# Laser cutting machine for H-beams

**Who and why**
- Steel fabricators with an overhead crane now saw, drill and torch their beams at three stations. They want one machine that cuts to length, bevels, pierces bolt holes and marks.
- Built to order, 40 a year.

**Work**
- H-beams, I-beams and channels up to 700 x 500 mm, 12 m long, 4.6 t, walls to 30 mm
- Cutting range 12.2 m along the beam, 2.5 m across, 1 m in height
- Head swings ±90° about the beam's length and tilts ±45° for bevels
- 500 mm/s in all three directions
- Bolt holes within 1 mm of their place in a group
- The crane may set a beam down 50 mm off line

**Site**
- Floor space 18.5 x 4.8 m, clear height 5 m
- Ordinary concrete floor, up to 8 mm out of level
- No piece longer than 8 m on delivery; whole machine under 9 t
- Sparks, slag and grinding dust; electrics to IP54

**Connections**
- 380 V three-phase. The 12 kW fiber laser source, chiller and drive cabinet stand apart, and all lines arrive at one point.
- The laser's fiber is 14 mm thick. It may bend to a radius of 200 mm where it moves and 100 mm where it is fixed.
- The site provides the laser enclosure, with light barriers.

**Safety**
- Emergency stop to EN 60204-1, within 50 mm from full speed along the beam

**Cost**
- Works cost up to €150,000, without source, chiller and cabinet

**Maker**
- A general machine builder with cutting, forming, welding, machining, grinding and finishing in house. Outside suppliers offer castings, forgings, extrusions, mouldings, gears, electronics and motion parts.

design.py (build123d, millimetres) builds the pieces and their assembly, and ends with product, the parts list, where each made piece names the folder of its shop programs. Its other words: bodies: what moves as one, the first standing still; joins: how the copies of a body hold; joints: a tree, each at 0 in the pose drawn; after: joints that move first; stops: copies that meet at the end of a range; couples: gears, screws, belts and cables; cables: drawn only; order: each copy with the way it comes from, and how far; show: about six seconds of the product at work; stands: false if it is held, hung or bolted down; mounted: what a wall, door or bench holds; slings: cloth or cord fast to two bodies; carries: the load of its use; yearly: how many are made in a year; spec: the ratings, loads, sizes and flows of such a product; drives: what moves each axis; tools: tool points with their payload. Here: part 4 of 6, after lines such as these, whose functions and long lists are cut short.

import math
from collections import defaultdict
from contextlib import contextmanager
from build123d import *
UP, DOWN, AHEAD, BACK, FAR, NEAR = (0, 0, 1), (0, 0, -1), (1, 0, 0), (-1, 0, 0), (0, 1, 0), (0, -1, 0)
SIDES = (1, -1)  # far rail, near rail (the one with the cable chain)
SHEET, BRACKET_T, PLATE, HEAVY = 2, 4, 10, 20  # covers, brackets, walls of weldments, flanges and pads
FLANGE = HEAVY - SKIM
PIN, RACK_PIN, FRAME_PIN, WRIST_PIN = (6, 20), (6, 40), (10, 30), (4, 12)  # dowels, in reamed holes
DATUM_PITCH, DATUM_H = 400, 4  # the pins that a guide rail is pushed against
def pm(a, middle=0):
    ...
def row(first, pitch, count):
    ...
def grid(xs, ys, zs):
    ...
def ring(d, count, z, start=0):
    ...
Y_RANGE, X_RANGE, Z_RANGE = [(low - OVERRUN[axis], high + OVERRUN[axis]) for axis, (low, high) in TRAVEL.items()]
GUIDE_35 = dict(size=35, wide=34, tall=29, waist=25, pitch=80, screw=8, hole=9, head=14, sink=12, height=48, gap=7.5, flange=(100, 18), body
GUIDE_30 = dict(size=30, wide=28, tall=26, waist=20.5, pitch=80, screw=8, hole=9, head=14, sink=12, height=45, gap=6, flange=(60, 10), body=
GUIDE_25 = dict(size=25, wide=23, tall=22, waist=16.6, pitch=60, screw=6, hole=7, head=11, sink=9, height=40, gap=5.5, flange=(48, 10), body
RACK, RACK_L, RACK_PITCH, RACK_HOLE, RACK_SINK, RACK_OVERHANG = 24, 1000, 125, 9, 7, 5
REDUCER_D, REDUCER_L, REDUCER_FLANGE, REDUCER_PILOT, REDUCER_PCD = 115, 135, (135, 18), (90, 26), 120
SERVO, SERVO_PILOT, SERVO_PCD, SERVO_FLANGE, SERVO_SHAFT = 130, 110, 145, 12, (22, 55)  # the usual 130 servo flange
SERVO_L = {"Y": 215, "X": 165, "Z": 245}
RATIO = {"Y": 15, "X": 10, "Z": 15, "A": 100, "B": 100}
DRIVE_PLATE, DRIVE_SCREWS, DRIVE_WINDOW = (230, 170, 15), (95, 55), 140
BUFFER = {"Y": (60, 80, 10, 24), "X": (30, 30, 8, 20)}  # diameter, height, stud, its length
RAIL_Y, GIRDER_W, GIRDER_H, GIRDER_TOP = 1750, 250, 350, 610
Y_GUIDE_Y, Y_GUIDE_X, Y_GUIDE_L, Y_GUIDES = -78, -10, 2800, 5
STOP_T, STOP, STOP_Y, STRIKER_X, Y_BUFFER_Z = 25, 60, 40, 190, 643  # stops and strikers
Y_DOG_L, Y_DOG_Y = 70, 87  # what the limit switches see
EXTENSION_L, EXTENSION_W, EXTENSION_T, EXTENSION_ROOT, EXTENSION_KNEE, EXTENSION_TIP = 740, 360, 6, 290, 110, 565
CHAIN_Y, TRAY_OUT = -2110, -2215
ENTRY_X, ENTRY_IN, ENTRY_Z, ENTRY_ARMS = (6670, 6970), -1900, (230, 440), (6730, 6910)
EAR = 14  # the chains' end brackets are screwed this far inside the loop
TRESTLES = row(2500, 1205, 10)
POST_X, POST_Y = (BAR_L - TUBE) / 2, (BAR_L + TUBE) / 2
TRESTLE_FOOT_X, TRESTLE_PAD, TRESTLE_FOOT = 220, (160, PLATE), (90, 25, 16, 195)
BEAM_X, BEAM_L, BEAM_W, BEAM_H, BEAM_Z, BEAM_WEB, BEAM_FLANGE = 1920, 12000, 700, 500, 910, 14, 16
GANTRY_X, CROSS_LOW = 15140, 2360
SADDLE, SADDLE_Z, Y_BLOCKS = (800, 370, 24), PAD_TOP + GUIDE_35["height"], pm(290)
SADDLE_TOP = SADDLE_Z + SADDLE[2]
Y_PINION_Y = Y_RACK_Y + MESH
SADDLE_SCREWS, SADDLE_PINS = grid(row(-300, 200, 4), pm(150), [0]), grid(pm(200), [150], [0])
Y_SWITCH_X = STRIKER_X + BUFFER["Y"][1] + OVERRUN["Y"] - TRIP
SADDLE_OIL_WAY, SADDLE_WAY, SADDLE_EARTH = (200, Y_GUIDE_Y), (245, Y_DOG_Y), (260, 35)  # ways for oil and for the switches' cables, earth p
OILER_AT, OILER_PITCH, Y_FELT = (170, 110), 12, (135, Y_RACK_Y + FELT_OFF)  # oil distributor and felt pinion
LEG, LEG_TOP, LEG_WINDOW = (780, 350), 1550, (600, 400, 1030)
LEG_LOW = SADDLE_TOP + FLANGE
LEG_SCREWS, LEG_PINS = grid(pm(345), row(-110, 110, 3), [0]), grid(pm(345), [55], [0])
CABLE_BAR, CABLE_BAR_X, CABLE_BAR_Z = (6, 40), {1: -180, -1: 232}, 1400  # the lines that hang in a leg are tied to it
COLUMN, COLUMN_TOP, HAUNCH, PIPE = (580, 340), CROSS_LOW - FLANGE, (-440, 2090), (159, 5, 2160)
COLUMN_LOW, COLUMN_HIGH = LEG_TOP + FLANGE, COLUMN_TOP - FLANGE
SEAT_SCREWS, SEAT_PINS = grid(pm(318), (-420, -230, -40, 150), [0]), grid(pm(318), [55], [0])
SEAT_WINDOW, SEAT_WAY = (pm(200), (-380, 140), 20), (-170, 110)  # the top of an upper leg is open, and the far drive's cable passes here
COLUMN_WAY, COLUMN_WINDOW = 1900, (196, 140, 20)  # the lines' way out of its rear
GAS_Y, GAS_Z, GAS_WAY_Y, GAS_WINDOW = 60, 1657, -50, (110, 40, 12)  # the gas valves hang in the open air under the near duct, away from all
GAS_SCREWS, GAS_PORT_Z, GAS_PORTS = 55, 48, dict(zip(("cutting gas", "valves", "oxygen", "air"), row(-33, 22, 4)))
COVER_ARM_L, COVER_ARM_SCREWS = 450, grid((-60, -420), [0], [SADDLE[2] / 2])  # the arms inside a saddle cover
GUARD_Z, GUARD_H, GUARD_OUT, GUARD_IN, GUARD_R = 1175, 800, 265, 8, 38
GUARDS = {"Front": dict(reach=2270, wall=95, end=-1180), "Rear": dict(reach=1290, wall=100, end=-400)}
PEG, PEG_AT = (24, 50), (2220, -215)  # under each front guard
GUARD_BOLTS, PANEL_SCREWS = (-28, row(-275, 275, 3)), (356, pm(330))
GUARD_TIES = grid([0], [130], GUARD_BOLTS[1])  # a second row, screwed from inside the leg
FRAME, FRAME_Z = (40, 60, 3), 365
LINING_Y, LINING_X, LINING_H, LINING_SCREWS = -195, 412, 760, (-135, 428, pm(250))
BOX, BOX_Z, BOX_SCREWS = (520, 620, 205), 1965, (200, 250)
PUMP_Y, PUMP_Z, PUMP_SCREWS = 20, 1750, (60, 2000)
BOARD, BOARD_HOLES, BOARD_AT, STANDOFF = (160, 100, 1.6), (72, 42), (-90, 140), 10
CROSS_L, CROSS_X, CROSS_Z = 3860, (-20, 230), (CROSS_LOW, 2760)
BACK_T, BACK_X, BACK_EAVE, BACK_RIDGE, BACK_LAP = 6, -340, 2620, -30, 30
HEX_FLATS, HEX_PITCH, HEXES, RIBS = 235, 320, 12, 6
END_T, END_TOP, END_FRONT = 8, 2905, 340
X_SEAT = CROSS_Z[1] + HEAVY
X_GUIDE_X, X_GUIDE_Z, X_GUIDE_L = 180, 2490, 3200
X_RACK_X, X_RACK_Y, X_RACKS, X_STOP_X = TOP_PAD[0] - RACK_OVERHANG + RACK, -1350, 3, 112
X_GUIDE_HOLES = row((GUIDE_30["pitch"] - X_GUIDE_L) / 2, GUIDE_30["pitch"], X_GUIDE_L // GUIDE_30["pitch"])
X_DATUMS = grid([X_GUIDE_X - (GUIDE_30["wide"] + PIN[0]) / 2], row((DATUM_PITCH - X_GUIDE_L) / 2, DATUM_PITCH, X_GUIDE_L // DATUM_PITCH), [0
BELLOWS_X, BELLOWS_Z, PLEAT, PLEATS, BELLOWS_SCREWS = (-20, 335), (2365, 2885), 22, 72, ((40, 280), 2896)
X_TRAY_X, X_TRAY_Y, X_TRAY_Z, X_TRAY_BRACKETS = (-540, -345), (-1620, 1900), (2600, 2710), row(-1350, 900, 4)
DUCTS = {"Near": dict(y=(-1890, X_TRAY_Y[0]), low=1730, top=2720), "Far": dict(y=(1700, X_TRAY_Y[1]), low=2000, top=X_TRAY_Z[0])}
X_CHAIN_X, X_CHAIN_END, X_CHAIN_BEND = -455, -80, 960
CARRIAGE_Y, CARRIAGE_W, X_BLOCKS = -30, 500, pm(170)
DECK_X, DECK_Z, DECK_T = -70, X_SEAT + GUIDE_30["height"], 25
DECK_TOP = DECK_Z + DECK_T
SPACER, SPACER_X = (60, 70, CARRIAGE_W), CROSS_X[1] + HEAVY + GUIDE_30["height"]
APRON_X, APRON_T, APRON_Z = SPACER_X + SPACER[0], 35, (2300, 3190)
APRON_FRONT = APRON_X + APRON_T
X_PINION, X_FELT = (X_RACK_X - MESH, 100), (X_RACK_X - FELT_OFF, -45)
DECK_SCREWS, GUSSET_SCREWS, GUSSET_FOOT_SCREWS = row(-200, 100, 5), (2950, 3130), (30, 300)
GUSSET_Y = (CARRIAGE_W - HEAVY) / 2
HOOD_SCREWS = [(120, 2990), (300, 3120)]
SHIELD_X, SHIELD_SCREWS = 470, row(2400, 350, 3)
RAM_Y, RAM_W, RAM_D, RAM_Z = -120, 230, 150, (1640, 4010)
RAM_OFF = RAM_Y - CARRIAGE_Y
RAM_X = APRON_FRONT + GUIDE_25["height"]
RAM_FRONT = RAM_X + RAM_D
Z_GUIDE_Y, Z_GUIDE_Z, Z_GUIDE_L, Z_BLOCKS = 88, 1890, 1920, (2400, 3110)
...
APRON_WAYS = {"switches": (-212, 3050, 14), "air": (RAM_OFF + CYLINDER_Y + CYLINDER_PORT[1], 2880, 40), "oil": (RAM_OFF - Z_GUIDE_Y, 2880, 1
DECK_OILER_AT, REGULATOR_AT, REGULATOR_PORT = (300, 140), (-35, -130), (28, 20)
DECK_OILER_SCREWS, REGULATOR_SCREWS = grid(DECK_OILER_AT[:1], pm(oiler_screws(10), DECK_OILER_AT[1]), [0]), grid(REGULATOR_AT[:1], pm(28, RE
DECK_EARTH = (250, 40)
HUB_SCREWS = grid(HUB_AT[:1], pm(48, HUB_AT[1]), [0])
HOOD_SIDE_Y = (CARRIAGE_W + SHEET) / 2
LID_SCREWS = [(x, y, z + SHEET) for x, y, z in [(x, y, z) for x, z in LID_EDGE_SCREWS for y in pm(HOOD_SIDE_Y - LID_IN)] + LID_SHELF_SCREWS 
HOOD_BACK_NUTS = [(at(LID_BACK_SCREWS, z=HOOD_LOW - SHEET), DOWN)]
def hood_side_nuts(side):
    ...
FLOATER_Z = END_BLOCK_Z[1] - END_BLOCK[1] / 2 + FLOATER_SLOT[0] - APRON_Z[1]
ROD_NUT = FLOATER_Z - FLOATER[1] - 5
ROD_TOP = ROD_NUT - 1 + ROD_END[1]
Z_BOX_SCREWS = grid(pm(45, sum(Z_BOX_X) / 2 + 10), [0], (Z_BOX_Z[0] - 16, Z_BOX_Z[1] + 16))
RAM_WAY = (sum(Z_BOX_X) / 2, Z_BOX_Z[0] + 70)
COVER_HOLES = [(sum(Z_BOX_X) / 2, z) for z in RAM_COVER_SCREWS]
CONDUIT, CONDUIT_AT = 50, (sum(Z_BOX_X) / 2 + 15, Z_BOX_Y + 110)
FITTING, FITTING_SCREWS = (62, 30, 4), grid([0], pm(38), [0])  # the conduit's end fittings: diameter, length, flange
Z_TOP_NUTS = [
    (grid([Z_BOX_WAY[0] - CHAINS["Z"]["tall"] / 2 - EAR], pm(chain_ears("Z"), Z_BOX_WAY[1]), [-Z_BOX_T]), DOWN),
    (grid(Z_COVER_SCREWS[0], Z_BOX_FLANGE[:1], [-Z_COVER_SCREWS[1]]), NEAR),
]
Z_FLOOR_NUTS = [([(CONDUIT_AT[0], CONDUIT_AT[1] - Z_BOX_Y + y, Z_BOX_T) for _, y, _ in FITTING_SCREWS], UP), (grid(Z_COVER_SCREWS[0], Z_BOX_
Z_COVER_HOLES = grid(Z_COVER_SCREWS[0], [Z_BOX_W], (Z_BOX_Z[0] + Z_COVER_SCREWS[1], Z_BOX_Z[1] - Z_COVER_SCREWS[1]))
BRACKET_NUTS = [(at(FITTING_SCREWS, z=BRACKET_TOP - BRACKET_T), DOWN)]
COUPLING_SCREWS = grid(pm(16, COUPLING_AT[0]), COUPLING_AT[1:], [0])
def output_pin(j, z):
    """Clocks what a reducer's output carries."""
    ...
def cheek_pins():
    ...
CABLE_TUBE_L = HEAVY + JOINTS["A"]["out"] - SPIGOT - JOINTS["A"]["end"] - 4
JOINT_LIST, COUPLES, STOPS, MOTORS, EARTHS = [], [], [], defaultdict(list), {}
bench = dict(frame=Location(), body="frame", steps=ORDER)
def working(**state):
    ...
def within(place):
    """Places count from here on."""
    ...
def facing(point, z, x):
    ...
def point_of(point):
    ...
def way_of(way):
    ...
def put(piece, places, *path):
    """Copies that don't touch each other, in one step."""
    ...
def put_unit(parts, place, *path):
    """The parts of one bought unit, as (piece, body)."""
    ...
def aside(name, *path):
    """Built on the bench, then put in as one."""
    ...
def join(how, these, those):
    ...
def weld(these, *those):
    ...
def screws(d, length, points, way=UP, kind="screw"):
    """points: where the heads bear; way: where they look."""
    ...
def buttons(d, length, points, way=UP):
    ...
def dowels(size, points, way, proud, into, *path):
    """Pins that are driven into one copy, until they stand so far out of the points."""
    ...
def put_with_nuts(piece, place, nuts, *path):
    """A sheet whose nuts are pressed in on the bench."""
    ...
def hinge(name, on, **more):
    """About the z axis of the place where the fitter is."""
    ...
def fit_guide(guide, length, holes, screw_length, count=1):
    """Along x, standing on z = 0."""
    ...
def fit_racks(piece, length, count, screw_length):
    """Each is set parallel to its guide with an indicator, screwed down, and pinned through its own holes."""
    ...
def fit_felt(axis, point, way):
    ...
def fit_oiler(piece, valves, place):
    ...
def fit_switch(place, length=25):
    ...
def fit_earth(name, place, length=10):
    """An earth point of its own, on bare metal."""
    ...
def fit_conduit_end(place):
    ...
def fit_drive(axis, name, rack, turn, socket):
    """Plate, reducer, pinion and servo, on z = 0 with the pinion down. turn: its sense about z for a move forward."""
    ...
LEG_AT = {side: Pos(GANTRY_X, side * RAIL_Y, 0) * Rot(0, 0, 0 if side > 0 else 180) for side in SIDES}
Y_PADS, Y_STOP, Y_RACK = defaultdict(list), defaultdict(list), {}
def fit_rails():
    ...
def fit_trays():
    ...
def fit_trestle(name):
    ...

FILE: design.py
# The gantry
def fit_leg(side):
    """Saddle, drive, lower and upper leg; the frame is the leg's."""
    near, name = side < 0, "near Y" if side < 0 else "far Y"
    with aside("Saddle", (0, 0, 200)):
        saddle = put("Saddle", [(0, 0, SADDLE_Z)])
        buffers = []
        for way in (-side, side):
            with within(facing((way * STRIKER_X, STOP_Y, SADDLE_Z), UP, (way, 0, 0))):
                weld(put("Striker", [(0, 0, 0)], (0, 0, -50)), saddle)
                buffers += put("Y buffer", [facing((0, 0, Y_BUFFER_Z - SADDLE_Z), AHEAD, UP)], (50, 0, 0))
        weld(put("Cover arm", [Rot(0, 0, 180 * near) * Pos(-SADDLE[0] / 2, y, SADDLE_Z) for y in pm((EXTENSION_W - PLATE) / 2)], (-side * 50, 0, 0)), saddle)
        if near:
            fit_earth("gantry", facing((*SADDLE_EARTH, SADDLE_TOP), UP, FAR))
        for x in pm(Y_SWITCH_X) if near else ():
            fit_switch(facing((x, Y_DOG_Y, SADDLE_Z), DOWN, AHEAD))
        fit_oiler("Oil distributor", 3, Pos(*OILER_AT, SADDLE_TOP))
        fit_felt("Y", (*Y_FELT, SADDLE_Z), DOWN)
    screws(10, 40, [(x, y, SADDLE_TOP) for x, y in block_holes(GUIDE_35, [(x, Y_GUIDE_Y) for x in Y_BLOCKS])])
    STOPS.extend({"joint": "Y", "at": end, "between": [buffer, stop]} for end, buffer, stop in zip(Y_RANGE, buffers, Y_STOP[side]) if near)
    with within(Pos(0, Y_PINION_Y, SADDLE_TOP)):
        fit_drive("Y", name, Y_RACK[side], -side, 0 if near else 180)
    with aside("Lower leg", (0, 0, 900)):
        sole = put("Leg sole", [(0, 0, SADDLE_TOP)])
        outer = weld(put("Leg outer wall", [(0, 0, LEG_LOW)], (0, 0, 50)), sole)
        inner = weld(put("Leg inner wall", [(0, 0, LEG_LOW)], (0, -50, 0)), sole, outer)
        weld(put("Cable bar", [(CABLE_BAR_X[side], 0, CABLE_BAR_Z)], (0, 0, 200)), outer, inner)
        flange = weld(put("Leg top flange", [(0, 0, LEG_TOP - FLANGE)], (0, 0, 50)), outer, inner)
    screws(12, 40, at(SADDLE_SCREWS, z=SADDLE_Z), DOWN)
    dowels(FRAME_PIN, at(SADDLE_PINS, z=SADDLE_TOP), DOWN, FRAME_PIN[1] / 2, sole)
    with aside("Upper leg", (0, 0, 900)):
        foot = put("Column foot flange", [(0, 0, LEG_TOP)])
        wall = weld(put("Column box side" if near else "Column side", [(0, COLUMN[1] / 2, COLUMN_LOW)], (0, 0, 50)), foot)
        haunch = weld(put("Column haunch", [(0, 0, COLUMN_LOW)], (0, 0, 50)), foot)
        cheeks = []
        for piece, way in (("Column pump cheek" if near else "Column cheek", side), ("Column gas cheek" if near else "Column duct cheek", -side)):
            cheeks += weld(put(piece, [(way * (COLUMN[0] - PLATE) / 2, 0, COLUMN_LOW)], (way * 50, 0, 0)), foot, wall, haunch)
        weld(put("Column pipe", [(0, 0, PIPE[2])], (700, 0, 0)), cheeks)
        weld(put("Column top plate", [(0, 0, COLUMN_HIGH)], (0, 0, 50)), cheeks, wall)
    screws(16, 40, at(LEG_SCREWS, z=COLUMN_LOW))
    dowels(FRAME_PIN, at(LEG_PINS, z=LEG_TOP), UP, FRAME_PIN[1] / 2, flange)


def fit_crossbeam():
    """The frame is the gantry's middle on the floor."""
    low = CROSS_Z[0]
    stops = [facing((X_STOP_X, CARRIAGE_Y + end + way * (CARRIAGE_W / 2 + BUFFER["X"][1]), X_SEAT), UP, (0, -way, 0)) for end, way in zip(X_RANGE, (-1, 1))]
    with aside("Crossbeam", (0, 0, 700)):
        beam = put("Cross tube", [(0, 0, low)])
        ribs = weld(put("Cross rib", grid([0], RIB_Y, [low]), (-50, 0, 0)), beam)
        back = weld(put("Cross back", [(0, 0, low)], (-500, 0, 0)), beam, ribs)
        seats = weld(put("Cross seat", [Pos(-GANTRY_X, 0, COLUMN_TOP) * LEG_AT[side] for side in SIDES], (0, 0, -50)), beam, back)
        pad = weld(put("Cross top pad", [(0, 0, CROSS_Z[1])], (0, 0, 50)), beam)
        weld(put("Cross front pad", [(CROSS_X[1], 0, X_GUIDE_Z)], (50, 0, 0)), beam)
        weld(put("X stop", stops, (0, 0, 50)), pad)
        for side in SIDES:
            weld(put("Cross end plate", [(0, side * (CROSS_L + END_T) / 2, low)], (0, side * 50, 0)), beam, back)
    for side, seat in zip(SIDES, seats):  # the gantry is squared before its pins go in
        screws(12, 35, [(x, side * (RAIL_Y + y), COLUMN_HIGH) for x, y, _ in SEAT_SCREWS], DOWN)
        dowels(FRAME_PIN, [(x, side * (RAIL_Y + y), COLUMN_TOP) for x, y, _ in SEAT_PINS], DOWN, FRAME_PIN[1] / 2, [seat])
        put("Rib grommet", [(SEAT_WAY[0], side * (RAIL_Y + SEAT_WAY[1]), low)], (0, 0, 60), (0, -side * 100, 0), (0, 0, 600))
    put("Rib grommet", [facing((RIB_WAY[0], y - BACK_T / 2, RIB_WAY[1]), FAR, UP) for y in RIB_Y], (0, HEX_PITCH / 2, 0), (0, 0, 600))
    dowels(PIN, at(X_DATUMS, z=X_SEAT), UP, DATUM_H, pad)
    buffers = []
    for stop in stops:
        with within(stop):
            buffers += put("Small buffer", [facing((0, 0, DECK_Z + 12 - X_SEAT), AHEAD, UP)], (50, 0, 0))
    for place in (facing((X_GUIDE_X, -X_GUIDE_L / 2, X_SEAT), UP, FAR), facing((CROSS_X[1] + HEAVY, -X_GUIDE_L / 2, X_GUIDE_Z), AHEAD, FAR)):
        with within(place):
            fit_guide(GUIDE_30, X_GUIDE_L, X_GUIDE_HOLES, 30)
            with working(body="carriage"):
                for y in X_BLOCKS:
                    x = X_GUIDE_L / 2 + CARRIAGE_Y + y
                    put("Guide block 30", [(x, 0, 0)], (X_GUIDE_L + 100 - x, 0, 0), (0, 0, 200))
    with within(facing((X_RACK_X, X_RACK_Y, X_SEAT), UP, FAR)):
        rack = fit_racks("Rack", RACK_L, X_RACKS, 30)[int((CARRIAGE_Y + X_PINION[1] - X_RACK_Y) // RACK_L)]
    return rack, buffers


GAS_AT = facing((-COLUMN[0] / 2, -RAIL_Y - GAS_Y, GAS_Z), BACK, DOWN)


def fit_gas_valves():
    """On the rear of the near leg, whose windows get their rubber first."""
    inside = PLATE - COLUMN[0] / 2
    put("Column trim", [facing((inside, -RAIL_Y, COLUMN_WAY), BACK, FAR)], (-40, 0, 0))
    put("Gas seal", [facing((inside, -RAIL_Y - GAS_WAY_Y, GAS_Z), BACK, DOWN)], (-40, 0, 0))
    with within(GAS_AT):
        put("Gas valves", [(0, 0, 0)], (0, 0, 100))
        buttons(5, 16, grid(pm(GAS_SCREWS), [0], [6]))


def fit_x_tray():
    put("X tray bracket", grid([0], X_TRAY_BRACKETS, X_TRAY_Z[:1]), (-100, 0, 0))
    screws(8, 16, grid([BACK_X - BACK_T], X_TRAY_BRACKETS, X_TRAY_BRACKET_SCREWS), BACK)
    with aside("X tray", (-500, 0, 0)):
        tray = put_with_nuts("X tray", (0, 0, X_TRAY_Z[0]), X_TRAY_NUTS)
        for (name, duct), side in zip(DUCTS.items(), (-1, 1)):
            inner, outer = duct["y"][::side]
            part = tray
            for piece, y in (("inner side", inner + side * SHEET / 2), ("wall", (inner + outer) / 2), ("outer side", outer - side * SHEET / 2)):
                piece = "Far duct side" if side > 0 and "side" in piece else f"{name} duct {piece}"
                part = weld(put(piece, [(0, y, 0)], (0, side * 50, 0)), part)
    buttons(6, 10, grid(X_TRAY_SCREWS, X_TRAY_BRACKETS, [X_TRAY_Z[0] + SHEET]))
    put("Duct trim", [facing((DUCT_WINDOW_AT[0], X_TRAY_Y[0] - SHEET, DUCT_WINDOW_AT[1]), FAR, AHEAD)], (0, 30, 0))
    put_with_nuts("X tray lid", (0, 0, X_TRAY_Z[0]), X_LID_NUTS, (0, 0, 300))
    buttons(5, 8, grid([X_TRAY_X[0] - SHEET], X_LID_SCREWS, [X_TRAY_Z[1] - 14]), BACK)


def fit_door():
    """Hung on its pins open, and drawn shut but not yet locked; the frame is the box's."""
    with working(body="door"), aside("Door", (0, 40, 0)):
        door = put("Box door", [(0, 0, 0)])
        weld(put("Hinge cap", HINGES, (-50, 0, 0)), door)
        join("glue", put("Door gasket", [(0, 0, 0)], (0, 0, -50)), door)
        with within(Pos(*LOCK_AT, BOX[2])):
            lock = put_unit([("Lock housing", "door"), ("Lock plug", "lock")], (0, 0, 0), (0, 0, 40))
            put("Lock nut", [(0, 0, -SHEET - 5)], (0, 0, -40))
            with working(body="lock"):
                put("Lock tongue", [(0, 0, 0)], (0, 0, -20))
                buttons(6, 12, [(0, 0, TONGUE_Z - TONGUE[2])], DOWN)
    with within(facing(HINGES[0], NEAR, AHEAD)):
        bench["steps"][-1]["turn"] = {"at": point_of((0, 0, 0)), "axis": way_of(UP), "angle": 100}
        hinge("door", "gantry", range=[0, DOOR_SWING], holds_by="hand", lifts_off=True)
    with within(Pos(*LOCK_AT, BOX[2])):
        hinge("lock", "door", range=[0, 90], holds_by=lock)


def fit_electric_box():
    with within(facing((0, -RAIL_Y - COLUMN[1] / 2, BOX_Z), NEAR, AHEAD)):
        with aside("Box", (0, 0, 300)):
            box = put("Electric box", [(0, 0, 0)])
            weld(put("Hinge pin", HINGES, (-50, 0, 0)), box)
            weld(put("Lock keeper", [(BOX[0] / 2 - SHEET, LOCK_AT[1], BOX[2] + TONGUE_Z)], (-50, 0, 0)), box)
            with within(facing(VENT_AT, NEAR, AHEAD)):
                put("Box vent", [(0, 0, 0)], (0, 0, 30))
                put("Lock nut", [(0, 0, -SHEET - 5)], (0, 0, -30))
        put("Cable seal", [(0, BOX_WINDOW_Y, -PLATE)], (0, 0, 50))
        seams = [Pos(x * (BOX[0] / 2 - SHEET), y * (BOX[1] / 2 - SHEET), SHEET) * Rot(0, 0, 90 * k) for k, (x, y) in enumerate(((-1, -1), (1, -1), (1, 1), (-1, 1)))]
        join("glue", put("Corner seal", seams, (0, 0, 300)), box)
        corners, top = grid(pm(BOX_SCREWS[0]), pm(BOX_SCREWS[1]), [SHEET]), PANEL_Z + PANEL_T
        put("Spacer sleeve", corners, (0, 0, 300))
        with aside("Mounting plate", (0, 0, 300)):
            put_with_nuts("Mounting plate", (0, 0, PANEL_Z), PLATE_NUTS)
            put("Standoff", board_holes(top), (0, 0, 30))
            put("Interface board", [(*BOARD_AT, top + STANDOFF)], (0, 0, 30))
            screws(3, 6, board_holes(top + STANDOFF + BOARD[2]))
            put("Terminal rail", [(*TERMINALS_AT, top)], (0, 0, 60))
            buttons(5, 8, at(TERMINAL_SCREWS, z=top + 2))
            put("Fieldbus node", [(*NODE_AT, top)], (0, 0, 60))
            buttons(5, 12, at(NODE_SCREWS, z=top + 6))
        screws(8, 25, at(corners, z=top))
        fit_door()
    with within(Pos(COLUMN[0] / 2, -RAIL_Y - PUMP_Y, 0)):
        put("Pump grommet", [facing((-PLATE, 0, PUMP_Z - 25), AHEAD, UP)], (40, 0, 0))
        put("Oil pump", [(0, 0, PUMP_Z)], (200, 0, 0))
        screws(6, 12, grid([4], pm(PUMP_SCREWS[0]), PUMP_SCREWS[1:]), AHEAD)


def fit_guard(name, side):
    """The frame is the leg's middle at the guard's half height, with x toward this guard; for the near front guard and the far rear one it is upside down."""
    with aside(f"{name} guard", (1200, 0, 0)):
        bulkhead = put("Guard bulkhead", [(0, 0, 0)])
        sides = weld(put(f"{name} side tube", grid([GUARD_ROOT], [FRAME_Y], pm(FRAME_Z)), (50, 0, 0)), bulkhead)
        ends = put(f"{name} end tube", [Pos(GUARDS[name]["reach"] - SHEET, FRAME_Y, z) * Rot(0, 0, -90) for z in pm(FRAME_Z)], (0, -50, 0))
        for a, b in zip(sides, ends):
            weld([a], [b])
        skin = weld(put(f"{name} guard skin", [(0, 0, 0)], (0, 0, 900)), bulkhead)
        for points, way in skin_screws(name):
            buttons(5, 8, points, way)
        liner = weld(put_with_nuts(f"{name} guard liner", (0, 0, 0), LINER_NUTS if name == "Front" else [], (0, 0, 900)), bulkhead, skin)
        for way in (side, -side):
            cap = weld(put(f"{name} guard cap", [(0, 0, way * (GUARD_H - SHEET) / 2)], (0, 0, way * 50)), skin, liner)
        if name == "Front":
            weld(put("Guard peg", [facing((*PEG_AT, -side * GUARD_H / 2), (0, 0, -side), AHEAD)], (0, 0, -side * 50)), cap)
    screws(10, 16, grid([GUARD_ROOT], GUARD_BOLTS[:1], GUARD_BOLTS[1]), AHEAD)
    screws(6, 16, at(GUARD_TIES, x=LEG[0] / 2 - PLATE), BACK)


def fit_guards(side):
    """The frame is the leg's middle on the floor, with x toward the head of the rails."""
    with within(Pos(-SADDLE[0] / 2, 0, 0)):
        put("Saddle cover", [(0, 0, 0)], (-20, 0, 0), (0, 0, 300))
        for way in SIDES:
            buttons(5, 10, [(x, way * (EXTENSION_W / 2 + SHEET), SADDLE_Z + z) for x, _, z in COVER_ARM_SCREWS], (0, way, 0))
    with within(Pos(0, 0, GUARD_Z) * Rot(0 if side > 0 else 180, 0, 0)):
        fit_guard("Front", side)
        with within(Rot(0, 180, 0)):
            fit_guard("Rear", side)
        put("Leg lining", [(0, 0, 0)], (0, -300, 0))
        buttons(5, 10, grid([-LEG[0] / 2 - SHEET], LINING_SCREWS[:1], LINING_SCREWS[2]), BACK)
        buttons(5, 8, grid([LINING_SCREWS[1]], [GUARD_IN - SHEET], LINING_SCREWS[2]), NEAR)
    with within(Pos(0, side * GUARD_OUT, GUARD_Z) * Rot(0, 0, 0 if side > 0 else 180)):
        put_with_nuts("Far side panel" if side > 0 else "Near side panel", (0, 0, 0), SIDE_PANEL_NUTS if side < 0 else [], (0, 200, 0))
        buttons(6, 10, grid(pm(PANEL_SCREWS[0]), [0], PANEL_SCREWS[1]), FAR)
    if side < 0:
        with within(Pos(0, -GUARD_OUT, 0)):
            put("Hatch", [(0, 0, GUARD_Z)], (0, -100, 0))
            buttons(5, 8, [(x, -SHEET, GUARD_Z + z) for x, _, z in HATCH_SCREWS], NEAR)
            put("Panel trim", [facing((-PANEL_WINDOW_AT[0], SHEET, GUARD_Z + PANEL_WINDOW_AT[1]), NEAR, AHEAD)], (0, -30, 0))
            with aside("Chain box", (0, -300, 0)):
                box = put("Chain box", [(0, 0, 0)])
                weld(put("Chain anchor", [(0, 0, 0)], (0, 300, 0)), box)
            buttons(5, 8, [(x, -SHEET, z) for x, z in CHAIN_BOX_SCREWS], NEAR)


# Carriage, ram and wrist
def fit_ram_slide():
    """The ram with its guides, whose blocks are slid on at the bench. The frame is the gantry's middle on the floor, at the ram's y."""
    tube = put("Ram tube", [(RAM_X, 0, RAM_Z[0])])
    for y in pm(Z_GUIDE_Y):
        with within(facing((RAM_X, y, Z_GUIDE_Z), BACK, UP)):
            fit_guide(GUIDE_25, Z_GUIDE_L, Z_GUIDE_HOLES, 25)
            with working(body="carriage"):
                for z, way in zip(Z_BLOCKS, (-1, 1)):
                    put("Guide block 25", [(z - Z_GUIDE_Z, 0, 0)], (way * 1000, 0, 0))
    with within(facing((RAM_X, Z_RACK_Y, Z_RACK_Z), BACK, UP)):
        fit_racks("Z rack", Z_RACK_L, 1, 30)
    dowels(PIN, [(RAM_FRONT, y, z) for y, z, _ in FOOT_PLATE_PINS], AHEAD, PLATE, tube)
    put("Profiler", [(RAM_X + PLATE, 0, 0)], (0, 0, -500))
    buttons(5, 16, at(PROFILER_SCREWS, x=RAM_X), BACK)
    with within(facing((RAM_X, 0, END_BLOCK_Z[0]), AHEAD, UP)):
        lower = put("Lower end block", [(0, 0, 0)], (0, 0, -100))
        screws(8, 80, at(END_BLOCK_SCREWS, z=-END_BLOCK[0]), DOWN)
    return lower


def fit_z_axis(apron):
    """Cylinder and ram on the apron, at the bench. The near blocks are screwed tight against their pins; the far ones follow their guide, and are screwed last."""
    front = lambda points, x: [(x, y, z) for y, z in points]
    cylinder = Pos(CYLINDER_X, RAM_OFF + CYLINDER_Y, APRON_Z[1])
    buffers = [put("Small buffer", [facing((APRON_X + APRON_T / 2, RAM_OFF + Z_BUFFER_Y, z), way, AHEAD)], Vector(way) * 50) for z, way in zip(APRON_Z, (DOWN, UP))]
    dowels(PIN, front(Z_DATUMS, APRON_FRONT), AHEAD, 2 * DATUM_H, apron)
    fit_felt("Z", (APRON_FRONT, RAM_OFF + Z_FELT[0], Z_FELT[1]), AHEAD)
    with within(cylinder):
        with aside("Cylinder", (200, 0, 0)):
            put("Cylinder bracket", [(0, 0, 0)])
            put_unit([("Cylinder body", "carriage"), ("Cylinder rod", "ram")], (0, 0, 0), (0, 0, -ROD_TOP - 20))
            put("Cylinder nut", [Pos(0, 0, CYLINDER_SEAT_T) * Rot(0, 0, 90)], (0, 0, ROD_TOP + 20))
            with working(body="ram"):
                put("Rod nut", [(0, 0, ROD_NUT)], (0, 0, 30))
        screws(6, 20, [(x - CYLINDER_X, y, CYLINDER_SEAT_T) for x, y, _ in CYLINDER_SCREWS])
    with working(body="ram"), within(Pos(0, RAM_OFF, 0)), aside("Ram", (300, 0, 0)):
        lower = fit_ram_slide()
    screws(6, 35, front(Z_BLOCK_HOLES, APRON_X + APRON_SINK["z_blocks"]), BACK)
    with working(body="ram"):
        end = facing((RAM_X, RAM_OFF, END_BLOCK_Z[1]), AHEAD, UP)
        with aside("Upper end block", (0, 0, 300)):  # the rod is turned into its floating joint
            upper = put("Upper end block", [end])
            put("Floating joint", [cylinder * Pos(0, 0, FLOATER_Z)], (0, 0, -80))
        with within(end):
            screws(8, 80, at(END_BLOCK_SCREWS, z=-END_BLOCK[0]), DOWN)
    STOPS.extend({"joint": "Z", "at": z, "between": pair} for z, pair in zip(Z_RANGE, (upper + buffers[1], lower + buffers[0])))


def fit_carriage(rack, buffers):
    """The frame is the gantry's middle on the floor, at the carriage's y."""
    front = lambda points, x: [(x, y, z) for y, z in points]
    put("Apron spacer", [(SPACER_X, 0, X_GUIDE_Z)], (100, 0, 0))
    screws(8, 60, front(FRONT_BLOCK_HOLES, APRON_X - APRON_SINK["frame"]), AHEAD)
    with aside("Carriage", (0, 0, 100), (50, 0, 0), (0, 0, 1400)):
        deck = put("Deck", [(0, 0, DECK_Z)])
        for y in pm(X_SWITCH_Y):
            fit_switch(facing((X_STOP_X, y, DECK_Z), DOWN, FAR))
        fit_felt("X", (*X_FELT, DECK_Z), DOWN)
        put("Sensor hub", [(*HUB_AT, DECK_TOP)], (0, 0, 50))
        screws(4, 25, at(HUB_SCREWS, z=DECK_TOP + 18))
        fit_oiler("Carriage oil distributor", 10, facing((*DECK_OILER_AT, DECK_TOP), UP, NEAR))
        put("Air regulator", [(*REGULATOR_AT, DECK_TOP)], (0, 0, 50))
        screws(5, 20, at(REGULATOR_SCREWS, z=DECK_TOP + 5))
        fit_earth("carriage", facing((*DECK_EARTH, DECK_TOP), UP, BACK))
        put("Gusset", grid([0], pm(GUSSET_Y), [DECK_TOP]), (0, 0, 50))
        screws(8, 40, grid(GUSSET_FOOT_SCREWS, pm(GUSSET_Y), [DECK_Z]), DOWN)
        dowels(RACK_PIN, front(DECK_PINS, APRON_X), AHEAD, RACK_PIN[1] / 2, deck)
        apron = put("Apron", [(APRON_X, 0, APRON_Z[0])], (50, 0, 0))
        screws(8, 45, front(APRON_SCREWS, APRON_FRONT - APRON_SINK["frame"]), AHEAD)
        fit_z_axis(apron)
    screws(8, 35, [(x, y, DECK_TOP) for x, y in TOP_BLOCK_HOLES])
    screws(8, 45, front(SPACER_SCREWS, APRON_FRONT - APRON_SINK["frame"]), AHEAD)
    STOPS.extend({"joint": "X", "at": end, "between": [deck[0], buffer]} for end, buffer in zip(X_RANGE, buffers))
    with within(facing((APRON_X, RAM_OFF + Z_PINION_Y, Z_PINION_Z), BACK, UP)):
        fit_drive("Z", "Z", "Z rack-1", 1, 0)
    with within(facing((*X_PINION, DECK_TOP), UP, FAR)):
        fit_drive("X", "X", rack, -1, 180)


def fit_ram():
    """Wrist, cover and line box. The frame is the gantry's middle on the floor, at the ram's y."""
    with aside("Wrist", (600, 0, 0)):
        fit_wrist()
    screws(8, 20, [(RAM_FRONT + HEAVY - 9, y, z) for y, z, _ in FOOT_PLATE_SCREWS], AHEAD)
    with aside("Ram cover", (0, 0, 2500)):
        cover = put("Ram cover", [(0, 0, 0)])
        join("glue", put("Ram strip", [(RAM_COVER_FRONT - SHEET, 0, STRIP_Z)], (-200, 0, 0)), cover)
    for side in SIDES:
        buttons(5, 12, [(x, side * Z_BOX_Y, z) for x, z in COVER_HOLES], (0, side, 0))
    put("Dog", [facing((DOG_X, -Z_BOX_Y, z), NEAR, UP) for z in DOGS], (0, -50, 0))
    screws(6, 25, grid([DOG_X], [-Z_BOX_Y - DOG[1] + 8], DOGS), NEAR)
    with within(Pos(0, Z_BOX_Y, 0)):
        put("Grommet", [facing((RAM_WAY[0], -SHEET - PLATE, RAM_WAY[1]), FAR, UP)], (0, 50, 0))
        put_with_nuts("Z box floor", (0, 0, Z_BOX_Z[0]), Z_FLOOR_NUTS, (0, 200, 0))
        put_with_nuts("Z box top", (0, 0, Z_BOX_Z[1]), Z_TOP_NUTS, (0, 200, 0))
        screws(6, 16, at(Z_BOX_SCREWS, y=Z_BOX_T), FAR)
    fit_conduit_end(facing((*CONDUIT_AT, Z_BOX_Z[0]), DOWN, AHEAD))


def fit_joint(axis, base, output):
    """Housing, motor, reducer, brake and encoder; the frame is the joint's."""
    j, rotor = JOINTS[axis], f"{axis} rotor"
    housing = put(f"{axis} housing", [(0, 0, 0)])
    join("glue", put(f"{axis} insulator", [(0, 0, j["web"])], (0, 0, 100)), housing)
    stator = join("glue", put(f"{axis} stator", [(0, 0, 0)], (0, 0, 100)), housing)
    put("Wave spring", [(0, 0, j["web"] - BEARING[2] - WAVE_SPRING[2])], (0, 0, 100))
    cheek = put("Arm cheek", [(0, 0, 0)], (0, 0, 50)) if j["start"] else None
    with aside(f"{axis} reducer", (0, 0, 160)):
        _, disc, generator = put_unit([(f"{axis} reducer housing", base), (f"{axis} reducer output", output), (f"{axis} wave generator", rotor)], (0, 0, 0), (0, 0, 50))
        with working(body=output):
            dowels(WRIST_PIN, output_pin(j, j["out"]), UP, WRIST_PIN[1] / 2, [disc])
        with working(body=rotor):
            sleeve = put(f"{axis} rotor sleeve", [(0, 0, 0)], (0, 0, -50))
            screws(j["in_screw"], 25, ring(j["in_pcd"], 6, j["hub"] - SLEEVE_L), DOWN)
            magnets = join("glue", put(f"{axis} rotor", [(0, 0, 0)], (0, 0, -120)), sleeve)
        join("press", put_unit([("Bearing outer ring", base), ("Bearing inner ring", rotor)], (0, 0, j["web"] - BEARING[2]), (0, 0, -80))[1:], sleeve)
    screws(j["screw"], 40 if j["start"] else 20, ring(j["pcd"], 12, j["flange"], 15))
    z = j["rear"]
    with working(body=rotor):
        put("Bearing spacer", [(0, 0, z)], (0, 0, -100))
    for name, length in (("Brake", BRAKE_L), ("Encoder", ENCODER_L)):
        put_unit([(f"{name} case", base), (f"{name} disc", rotor)], (0, 0, z), (0, 0, -100))
        z -= length
    with working(body=rotor):
        put("Tail nut", [(0, 0, z - HUB_PROUD - 5)], (0, 0, -40))
    screws(4, 50, ring(BRAKE_PCD, 3, z, 60), DOWN)
    with aside(f"{axis} cap", (0, 0, -30)):
        put(f"{axis} cap", [(0, 0, j["end"] - CAP_T)])
        put("Motor socket", [facing((MOTOR_SOCKET_AT, 0, j["end"] - CAP_T), DOWN, AHEAD)], (0, 0, -30))
        put("Socket nut", [Pos(MOTOR_SOCKET_AT, 0, j["end"]) * Rot(0, 0, 90)], (0, 0, 30))
        if axis == "A":
            put("Cap grommet", [facing((0, 0, j["end"]), DOWN, AHEAD)], (0, 0, -30))
    hinge(rotor, base)
    COUPLES.append({"follows": rotor, "drive": axis, "ratio": -RATIO[axis], "between": [generator, disc], "unit": True})
    MOTORS[axis].append(stator + magnets)
    return cheek


A_AT, B_AT = facing((A_X, 0, WRIST_Z), AHEAD, FAR), facing((B_X, B_Y, WRIST_Z), NEAR, AHEAD)

def fit_wrist():
    a, b = JOINTS["A"], JOINTS["B"]
    with within(A_AT):
        fit_joint("A", "ram", "arm")
    with within(A_AT * Pos(0, 0, RAM_FRONT - A_X)):
        put("Foot plate", [(0, 0, 0)], (0, 0, -50))
        screws(6, 30, ring(a["cap_pcd"], 6, 0), DOWN)
        fit_earth("ram", facing(FOOT_PLATE_EARTH, DOWN, NEAR))
        put("B coupling", [facing((*COUPLING_AT, 0), DOWN, AHEAD)], (0, 0, -50))
        screws(4, 12, at(COUPLING_SCREWS, z=-4), DOWN)
    with working(body="arm"):
        with aside("Arm", (250, 0, 0)):
            with within(B_AT):
                cheek = fit_joint("B", "arm", "head")
                screws(6, 16, ring(b["cap_pcd"], 6, b["end"] - CAP_T), DOWN)
                fit_earth("arm", facing(CHEEK_EARTH, DOWN, NEAR))
                dowels(PIN, cheek_pins(), BACK, PIN[1] / 2, cheek)
            with within(A_AT * Pos(0, 0, a["out"] - SPIGOT)):
                base = put("Arm base", [(0, 0, 0)], (0, 0, -50))
                screws(6, 35, grid([B_Y + HEAVY / 2], CHEEK_SCREWS, [0]), DOWN)
                join("glue", put("Cable tube", [(0, 0, HEAVY - CABLE_TUBE_L)], (0, 0, -50)), base)
        with within(A_AT):
            screws(a["screw"], 30, ring(a["out_pcd"], 12, a["out"] - SPIGOT + HEAVY))
    with working(body="head"), within(B_AT * Pos(0, 0, b["out"] - SPIGOT)):
        plate = put("Head plate", [(0, 0, 0)], (0, 0, 50))
        screws(b["screw"], 16, ring(b["out_pcd"], 12, HEAD_PLATE_T - 4.5))
        dowels(PIN, [HEAD_PLATE_PIN], UP, HEAD_PIN_IN, plate)


def fit_head():
    back = HEAD[1] / 2 + HEAD_PLATE_T
    with aside("Head", (0, -300, 0)):
        head = put("Cutting head", [(0, 0, 0)])
        dowels(PIN, [(x, HEAD[1] / 2, z) for x, z, _ in HEAD_PINS[1:]], FAR, PIN[1] - HEAD_PIN_IN, head)
    screws(6, 25, [(x, back, z) for x, z, _ in HEAD_SCREWS], FAR)
    with aside("Bracket", (0, 0, 400)):
        bracket = put_with_nuts("Conduit bracket", (0, 0, 0), BRACKET_NUTS)
        weld(put("Bracket front", [(BRACKET_X, 0, 0)], (50, 0, 0)), bracket)
    screws(6, 16, [(x, back + BRACKET_T, z) for x, z, _ in BRACKET_SCREWS], FAR)
    fit_conduit_end(Pos(0, 0, BRACKET_TOP))


def fit_hood():
    """The frame is the carriage's."""
    with within(Pos(0, -CARRIAGE_W / 2, 0)):
        with aside("Shield", (0, -100, 0)):
            put("Shield", [(0, 0, 0)])
            for z in Z_SWITCHES:
                fit_switch(facing((Z_SWITCH_X, 0, z), FAR, UP), 16)
        buttons(5, 12, grid([APRON_X + APRON_T / 2], [-BRACKET_T], SHIELD_SCREWS), NEAR)
    with aside("Hood", (0, 0, 700)):
        back = put_with_nuts("Hood back", (0, 0, 0), HOOD_BACK_NUTS)
        for piece, side in (("Hood chain side", 1), ("Hood side", -1)):
            weld(put_with_nuts(piece, (0, side * HOOD_SIDE_Y, 0), hood_side_nuts(side), (0, side * 250, 0)), back)
    for side in SIDES:
        buttons(6, 12, [(x, side * (CARRIAGE_W / 2 + SHEET), z) for x, z in HOOD_SCREWS], (0, side, 0))


BELLOWS = {"Near": (-CROSS_L / 2, CARRIAGE_Y - CARRIAGE_W / 2 - SHEET), "Far": (CARRIAGE_Y + CARRIAGE_W / 2 + SHEET, CROSS_L / 2)}
CHAIN_AT = {
    "Y": Pos(Y_CHAIN_BEND, CHAIN_Y, Y_CHAIN_TOP - CHAINS["Y"]["r"]),
    "X": facing((GANTRY_X + X_CHAIN_X, X_CHAIN_BEND, (X_CHAIN_LOW + X_CHAIN_HIGH) / 2), UP, NEAR),
    "Z": facing((GANTRY_X + sum(Z_CHAIN_X) / 2, Z_CHAIN_Y, Z_CHAIN_TOP - CHAINS["Z"]["r"]), AHEAD, DOWN),
}
CHAIN_BODIES = {"Y": ("frame", "gantry"), "X": ("gantry", "carriage"), "Z": ("carriage", "ram")}


def fit_bellows(name):
    span, bodies = BELLOWS[name], ("gantry", "carriage")[:: 1 if name == "Near" else -1]
    with working(body="gantry"):
        put(f"{name} bellows", [(0, span[0], 0)], (0, 0, 700))
    for y, way, body in zip(span, (1, -1), bodies):
        with working(body=body):
            buttons(5, 12 if body == "carriage" else 10, grid(BELLOWS_SCREWS[0], [y + 3 * way], BELLOWS_SCREWS[1:]), (0, way, 0))


def fit_chain_ends(axis):
    sizes = CHAINS[axis]
    for body, length, side in zip(CHAIN_BODIES[axis], (sizes["fixed"], sizes["moving"]), (-1, 1)):
        with working(body=body), within(CHAIN_AT[axis] * facing((length, 0, side * (sizes["r"] - sizes["tall"] / 2)), (0, 0, -side), AHEAD)):
            put(f"{axis} chain end", [(0, 0, 0)], (-20, 0, 0), (0, 0, 100))
            buttons(5, 12 if (axis, side) == ("Y", 1) else 10, grid([-4], pm(chain_ears(axis)), [sizes["tall"] / 2 + EAR]), BACK)


def fit_lids():
    """They go on when the lines are in."""
    with working(body="carriage"), within(Pos(GANTRY_X, CARRIAGE_Y, 0)):
        put("Hood top", [(0, 0, 0)], (0, 0, 200), (0, -600, 0))
        buttons(5, 8, LID_SCREWS)
    with working(body="ram"), within(Pos(GANTRY_X, RAM_Y + Z_BOX_Y, 0)):
        middle = (sum(Z_BOX_X) / 2, 0, sum(Z_BOX_Z) / 2)
        for half in (facing(middle, UP, AHEAD), facing(middle, DOWN, BACK)):
            put("Z box", [half], (0, 250, 0))
        buttons(5, 10, Z_COVER_HOLES, FAR)


def fit_machine():
    fit_rails()
    fit_trays()
    with working(body="gantry"):
        for side in SIDES:
            with within(LEG_AT[side]):
                fit_leg(side)
    with within(Pos(GANTRY_X, 0, 0)):
        with working(body="gantry"):
            rack, x_buffers = fit_crossbeam()
            fit_gas_valves()
            fit_x_tray()
            fit_electric_box()
        with working(body="carriage"), within(Pos(0, CARRIAGE_Y, 0)):
            fit_carriage(rack, x_buffers)
        with working(body="ram"), within(Pos(0, RAM_Y, 0)):
            fit_ram()
        with working(body="head"), within(Pos(B_X, RAM_Y, WRIST_Z)):
            fit_head()
        with working(body="carriage"), within(Pos(0, CARRIAGE_Y, 0)):
            fit_hood()
        for name in BELLOWS:
            fit_bellows(name)
        for side in SIDES:
            with working(body="gantry"), within(Pos(0, side * RAIL_Y, 0)):
                fit_guards(side)
    for axis in CHAINS:
        fit_chain_ends(axis)
    fit_lids()
    slats = []
    for x in TRESTLES:
        with within(Pos(x, 0, 0)):
            slats += fit_trestle(f"trestle {x}")
    join("rests", put("H-beam", [(BEAM_X, 0, BEAM_Z)], (0, 0, 1500)), slats[::3])
    return slats


SLATS = fit_machine()


# ---------------------------------------------------------------- lines: x counts from the gantry's middle
CABLES, CHAIN_FINISH = [], "#383838 plastic"


def lay(line, *runs):
    """A run is (body, [(point, direction), ...])."""
    d, finish = LINES.get(line, line)
    through = [[body, [round(v, 2) for v in Vector(p) + Vector(GANTRY_X, 0, 0)], [round(v, 3) + 0 for v in way]] for body, points in runs for p, way in points]
    CABLES.append({"d": d, "finish": finish, "through": through})


def here(*points):
    """(point."""
    return [(point_of(p), way_of(way)) for p, way in points]


def beside(name, names, runs, tier=0):
    """One line's way in a row of lines whose middle takes (point, direction, across); tier: how far the row lies off that middle."""
    lane = lanes(names)[name]
    return [(body, [(Vector(p) + Vector(across) * lane + Vector(way).cross(Vector(across)) * tier, way) for p, way, across in points]) for body, points in runs]


def in_y_row(name, runs):
    return next(beside(name, names, runs, tier) for tier, names in Y_ROWS.items() if name in names)


def chain_way(axis, short=0):
    """From the fixed end round the bend to the moving end."""
    sizes, (fixed, moving) = CHAINS[axis], CHAIN_BODIES[axis]
    r = sizes["r"] - sizes["tall"] / 2
    with within(Pos(-GANTRY_X, 0, 0) * CHAIN_AT[axis]):
        across = way_of(FAR if axis == "Y" else NEAR)
        points = [(point_of(p), way_of(way), across) for p, way in (((sizes["fixed"] - short, 0, -r), BACK), ((0, 0, -r), BACK), ((-r, 0, 0), UP), ((0, 0, r), AHEAD), ((sizes["moving"] - short, 0, r), AHEAD))]
    return [(fixed, points[:-1]), (moving, points[-1:])]


RISER_X, BOX_WAY_Z, BOX_Y = -PANEL_WINDOW_AT[0], BOX_Z + BOX_WINDOW_Y, -RAIL_Y - COLUMN[1] / 2
TO_LEG = [
    *chain_way("Y"),
    ("gantry", [((RISER_X, CHAIN_Y - 10, 910), UP, FAR), ((RISER_X, -2005, 1025), FAR, DOWN), ((RISER_X, -1900, 1025), FAR, DOWN)]),
]
UP_LEG = [("gantry", [((RISER_X, -RAIL_Y, 1170), UP, FAR), ((RISER_X, -RAIL_Y, LEG_TOP + HEAVY), UP, FAR)])]
TO_HOOD = [
    ("gantry", [((-312, -RAIL_Y, COLUMN_WAY), BACK, FAR), ((-440, -RAIL_Y, 2030), UP, FAR), ((X_CHAIN_X, -RAIL_Y, 2500), UP, BACK), ((X_CHAIN_X, X_TRAY_Y[0], 2645), FAR, BACK)]),
    *chain_way("X"),
]
TO_RAM = [
    ("carriage", [((x, Z_CHAIN_Y, z), way, NEAR) for x, z, way in ((-320, 3070, AHEAD), (-135, 3070, AHEAD), (-72, 3135, UP), (-8, 3205, AHEAD))]),
    *chain_way("Z"),
]
FIBER_TO_RAM = [("carriage", [((-275, 100, 3075), AHEAD), ((-110, 140, 3085), (1, 0.2, 0.15))])]  # wide of the X servo: no fixed bend under 100
CONDUIT_TOP, HEAD_AT = Vector(CONDUIT_AT[0], RAM_Y + CONDUIT_AT[1], Z_BOX_Z[0]), Vector(B_X, RAM_Y, WRIST_Z)


def conduit_way(radius=200, turn=144, bearing=130):
    """A swan neck over the head; only its ends are held."""
    out, end = Vector(math.cos(math.radians(bearing)), math.sin(math.radians(bearing)), 0), HEAD_AT + (0, 0, BRACKET_TOP + FITTING[1])
    neck = []
    for angle in map(math.radians, (turn, 90, 0)):
        neck.append((end + out * radius * (1 - math.cos(angle)) + (0, 0, radius * math.sin(angle)), tuple(-out * math.sin(angle) - (0, 0, math.cos(angle)))))
    belly = [(neck[0][0] * 2 - p, way) for p, way in neck[:0:-1]]
    hanging = [(CONDUIT_TOP - (0, 0, 2 * FITTING[2]), DOWN), (CONDUIT_TOP - (0, 0, FITTING[1]), DOWN), ((505, 240, 2625), (0, 0.3, -1))]
    return [("ram", hanging + belly + neck[:2]), ("head", neck[2:] + [(HEAD_AT + (0, 0, BRACKET_TOP + 2 * FITTING[2]), DOWN)])]


CONDUIT_WAY = conduit_way()
IN_CONDUIT = {"fiber": (0, 8), "cutting gas": (-14, 0), "water in": (-6, -12), "water out": (6, -12), "head": (14, 0)}
HEAD_PORTS = dict(zip(list(IN_CONDUIT)[1:], row(-27, 18, 4)))
Y_SOCKET = lambda side: (-SERVO / 2 - 22, side * (RAIL_Y + Y_PINION_Y), SADDLE_TOP + DRIVE_PLATE[2] + REDUCER_L + SERVO_L["Y"] - 60)
OVER_BEAM = [((SEAT_WAY[0], y, z), way) for y, z, way in ((-1860, 2020, UP), (-1860, 2370, UP), (-1740, RIB_WAY[1], FAR), (1740, RIB_WAY[1], FAR), (1860, 2370, DOWN), (1860, LEG_TOP - 50, DOWN))]
THIN, PLUG_Z = (4, "grey plastic"), BOX_Z + TERMINALS_AT[1] - 24


def shifted(points, by):
    return [(Vector(p) + by, way) for p, way in points]


def into_box(name):
    """Through the leg's wall and the seal, to a terminal or to a port of the node."""
    x = BOX_WAYS[name]
    way = [((x, BOX_Y + 50, BOX_WAY_Z), NEAR), ((x, BOX_Y - 20, BOX_WAY_Z), NEAR)]
    if name not in NODE_PORTS:
        return way + [((x, BOX_Y - 66, BOX_WAY_Z + 50), UP), ((x, BOX_Y - 45, PLUG_Z), UP)]
    u = NODE_AT[0] + NODE_PORTS[name]
    return way + [((x, BOX_Y - 90, BOX_WAY_Z + 70), UP), ((u, BOX_Y - 85, BOX_Z - 25), UP), ((u, BOX_Y - 38, BOX_Z + NODE_AT[1] - 61), UP)]


def to_valves(name):
    """From inside the leg through the gas seal to a port."""
    x, y = GAS_PORTS[name], GAS_WAY_Y - GAS_Y
    with within(GAS_AT):
        return here(((x, y, -PLATE - 10), UP), ((x, y, 4), UP), ((x, -61, GAS_PORT_Z), FAR))


def backward(points):
    return [(p, tuple(-v for v in way)) for p, way in points[::-1]]


def from_connector(name):
    u, v, _ = ENTRY_PORTS[name]
    ends = (SOCKET[1] + ENTRY_PLATE[2], -SOCKET[1]) if name == "fiber" else (-SOCKET[1],)
    return [("frame", [((ENTRY_X[1] + x - GANTRY_X, CHAIN_Y + u, Y_CHAIN_LOW + v), BACK) for x in ends])]


def lay_earths():
    """From the connector's earth pin to the entry box and the rail, through the Y chain to the gantry, and along the floor to each trestle, which the height sensor needs"""
    pin = ((ENTRY_X[1] - GANTRY_X, CHAIN_Y, Y_CHAIN_LOW - 18), BACK)
    lay("earth", ("frame", [pin, ((ENTRY_X[1] - 170 - GANTRY_X, CHAIN_Y - 60, 300), NEAR), EARTHS["entry"]]))
    lay("earth", ("frame", [pin, ((ENTRY_X[1] - 90 - GANTRY_X, CHAIN_Y + 30, 340), (0, 1, 1)), EARTHS["rail"]]))
    lay("earth", ("frame", backward([EARTHS["rail"]])), *in_y_row("earth", TO_LEG), ("gantry", [((-SADDLE_EARTH[0], -RAIL_Y - 105, 800), DOWN), EARTHS["gantry"]]))
    floor, y = LINES["earth"][0] / 2 + 0.5, -POST_Y - TRESTLE_PAD[0] / 2 - 30
    up_to = lambda x, way: [((x - GANTRY_X - way * 90, y, floor), (way, 0, 0)), ((x - GANTRY_X, y + 20, 130), UP), EARTHS[f"trestle {x}"]]
    for a, b in zip(TRESTLES, TRESTLES[1:]):
        lay("earth", ("frame", backward(up_to(a, -1)) + up_to(b, 1)))
    x, entry = min(TRESTLES, key=lambda x: abs(x - ENTRY_ARMS[1])), ENTRY_ARMS[1] - GANTRY_X
    across = [((entry, ENTRY_IN - 125, 340), DOWN), ((entry, ENTRY_IN, floor), FAR), ((x - GANTRY_X, y - 90, floor), FAR)]
    lay("earth", ("frame", backward([EARTHS["rail"]]) + across + up_to(x, 1)[1:]))


def from_pump(v, w=0):
    x, y, z = COLUMN[0] / 2, -RAIL_Y - PUMP_Y + v, PUMP_Z - 25 + w
    return [((x + 40, y, PUMP_Z), DOWN), ((x + 10, y, z), BACK), ((x - 30, y, z), BACK)]


def lay_oil(to_carriage):
    """The pump feeds three distributors, and these each guide block and each rack's felt pinion."""
    for side, feed in ((-1, [*from_pump(4, -3), ((200, -RAIL_Y - 80, LEG_TOP), DOWN)]), (1, from_pump(4, 3) + shifted(OVER_BEAM, (14, 0, 0)))):
        with within(Pos(-GANTRY_X, 0, 0) * LEG_AT[side]):
            (u, v), (x, y) = OILER_AT, SADDLE_OIL_WAY
            lay("oil", ("gantry", feed + here(((u + 80, v, 790), DOWN), ((u + oiler_screws(3) + 7, v, SADDLE_TOP + 8), BACK))))
            to_block = lambda way: [((way * x, y, SADDLE_TOP + 10), DOWN), ((way * x, y, SADDLE_Z + 6), DOWN), ((way * (Y_BLOCKS[1] - GUIDE_35["long"] / 2), y, SADDLE_Z - 10), (way, 0, 0))]
            ways = ([((130, 0, 790), NEAR), ((0, y, 790), BACK), *to_block(-1)], [((*Y_FELT, SADDLE_TOP + 36), DOWN), ((*Y_FELT, SADDLE_Z + 12), DOWN)], [((x - 8, 20, 800), NEAR), *to_block(1)])
            for valve, way in zip(oiler_valves(3), ways):
                lay("oil", ("gantry", here(((u + valve, v, SADDLE_TOP + 36), UP), *way)))
    with within(Pos(0, CARRIAGE_Y, 0)):
        (u, v), (x, y), felt = DECK_OILER_AT, DECK_OIL_WAY, RAM_OFF + Z_FELT[0]
        lay("oil", *to_carriage, ("carriage", here(((-330, 0, 3040), AHEAD), ((150, -5, 2900), AHEAD), ((u, v - oiler_screws(10) - 7, DECK_TOP + 8), FAR))))
        ways = [
            [((u, 20, 3100), UP), ((APRON_X - 15, felt, Z_FELT[1]), AHEAD), ((APRON_FRONT - 12, felt, Z_FELT[1]), AHEAD)],
            [((150, -25, 2915), BACK), ((*X_FELT, DECK_TOP + 10), DOWN), ((*X_FELT, DECK_Z + 12), DOWN)],
        ]
        for way in SIDES:
            through = lambda shift: [((x + shift, y + 4 * way, DECK_TOP + 30), DOWN), ((x + shift, y + 4 * way, DECK_Z), DOWN)]
            inner = way * (X_BLOCKS[1] - GUIDE_30["long"] / 2)
            ways.append([*through(-4), ((250, y + 10 * way, DECK_Z - 13), BACK), ((X_GUIDE_X, inner, DECK_Z - 9), (0, way, 0))])
            ways.append([*through(4), ((SPACER_X - 9, way * 60, X_GUIDE_Z + 70), DOWN), ((SPACER_X - 9, inner, X_GUIDE_Z), (0, way, 0))])
            end, z = Z_BLOCKS[way > 0] - way * GUIDE_25["long"] / 2, APRON_WAYS["oil"][1]
            for hole, guide in zip((APRON_WAYS["oil"][0], APRON_WAYS["air"][0] + 14), pm(Z_GUIDE_Y, RAM_OFF)):
                past = [((APRON_X - 20, hole, z + 3 * way), AHEAD), ((APRON_FRONT - 2, hole, z + 3 * way), AHEAD)]
                ways.append([((u + 10, hole + 55, z + 15), NEAR), *past, *[((APRON_FRONT + 9, guide, w), (0, 0, way)) for w in (z + 45 * way, end)]])
        for valve, way in zip(oiler_valves(10), ways):
            lay("oil", ("carriage", here(((u, v - valve, DECK_TOP + 36), UP), *way)))
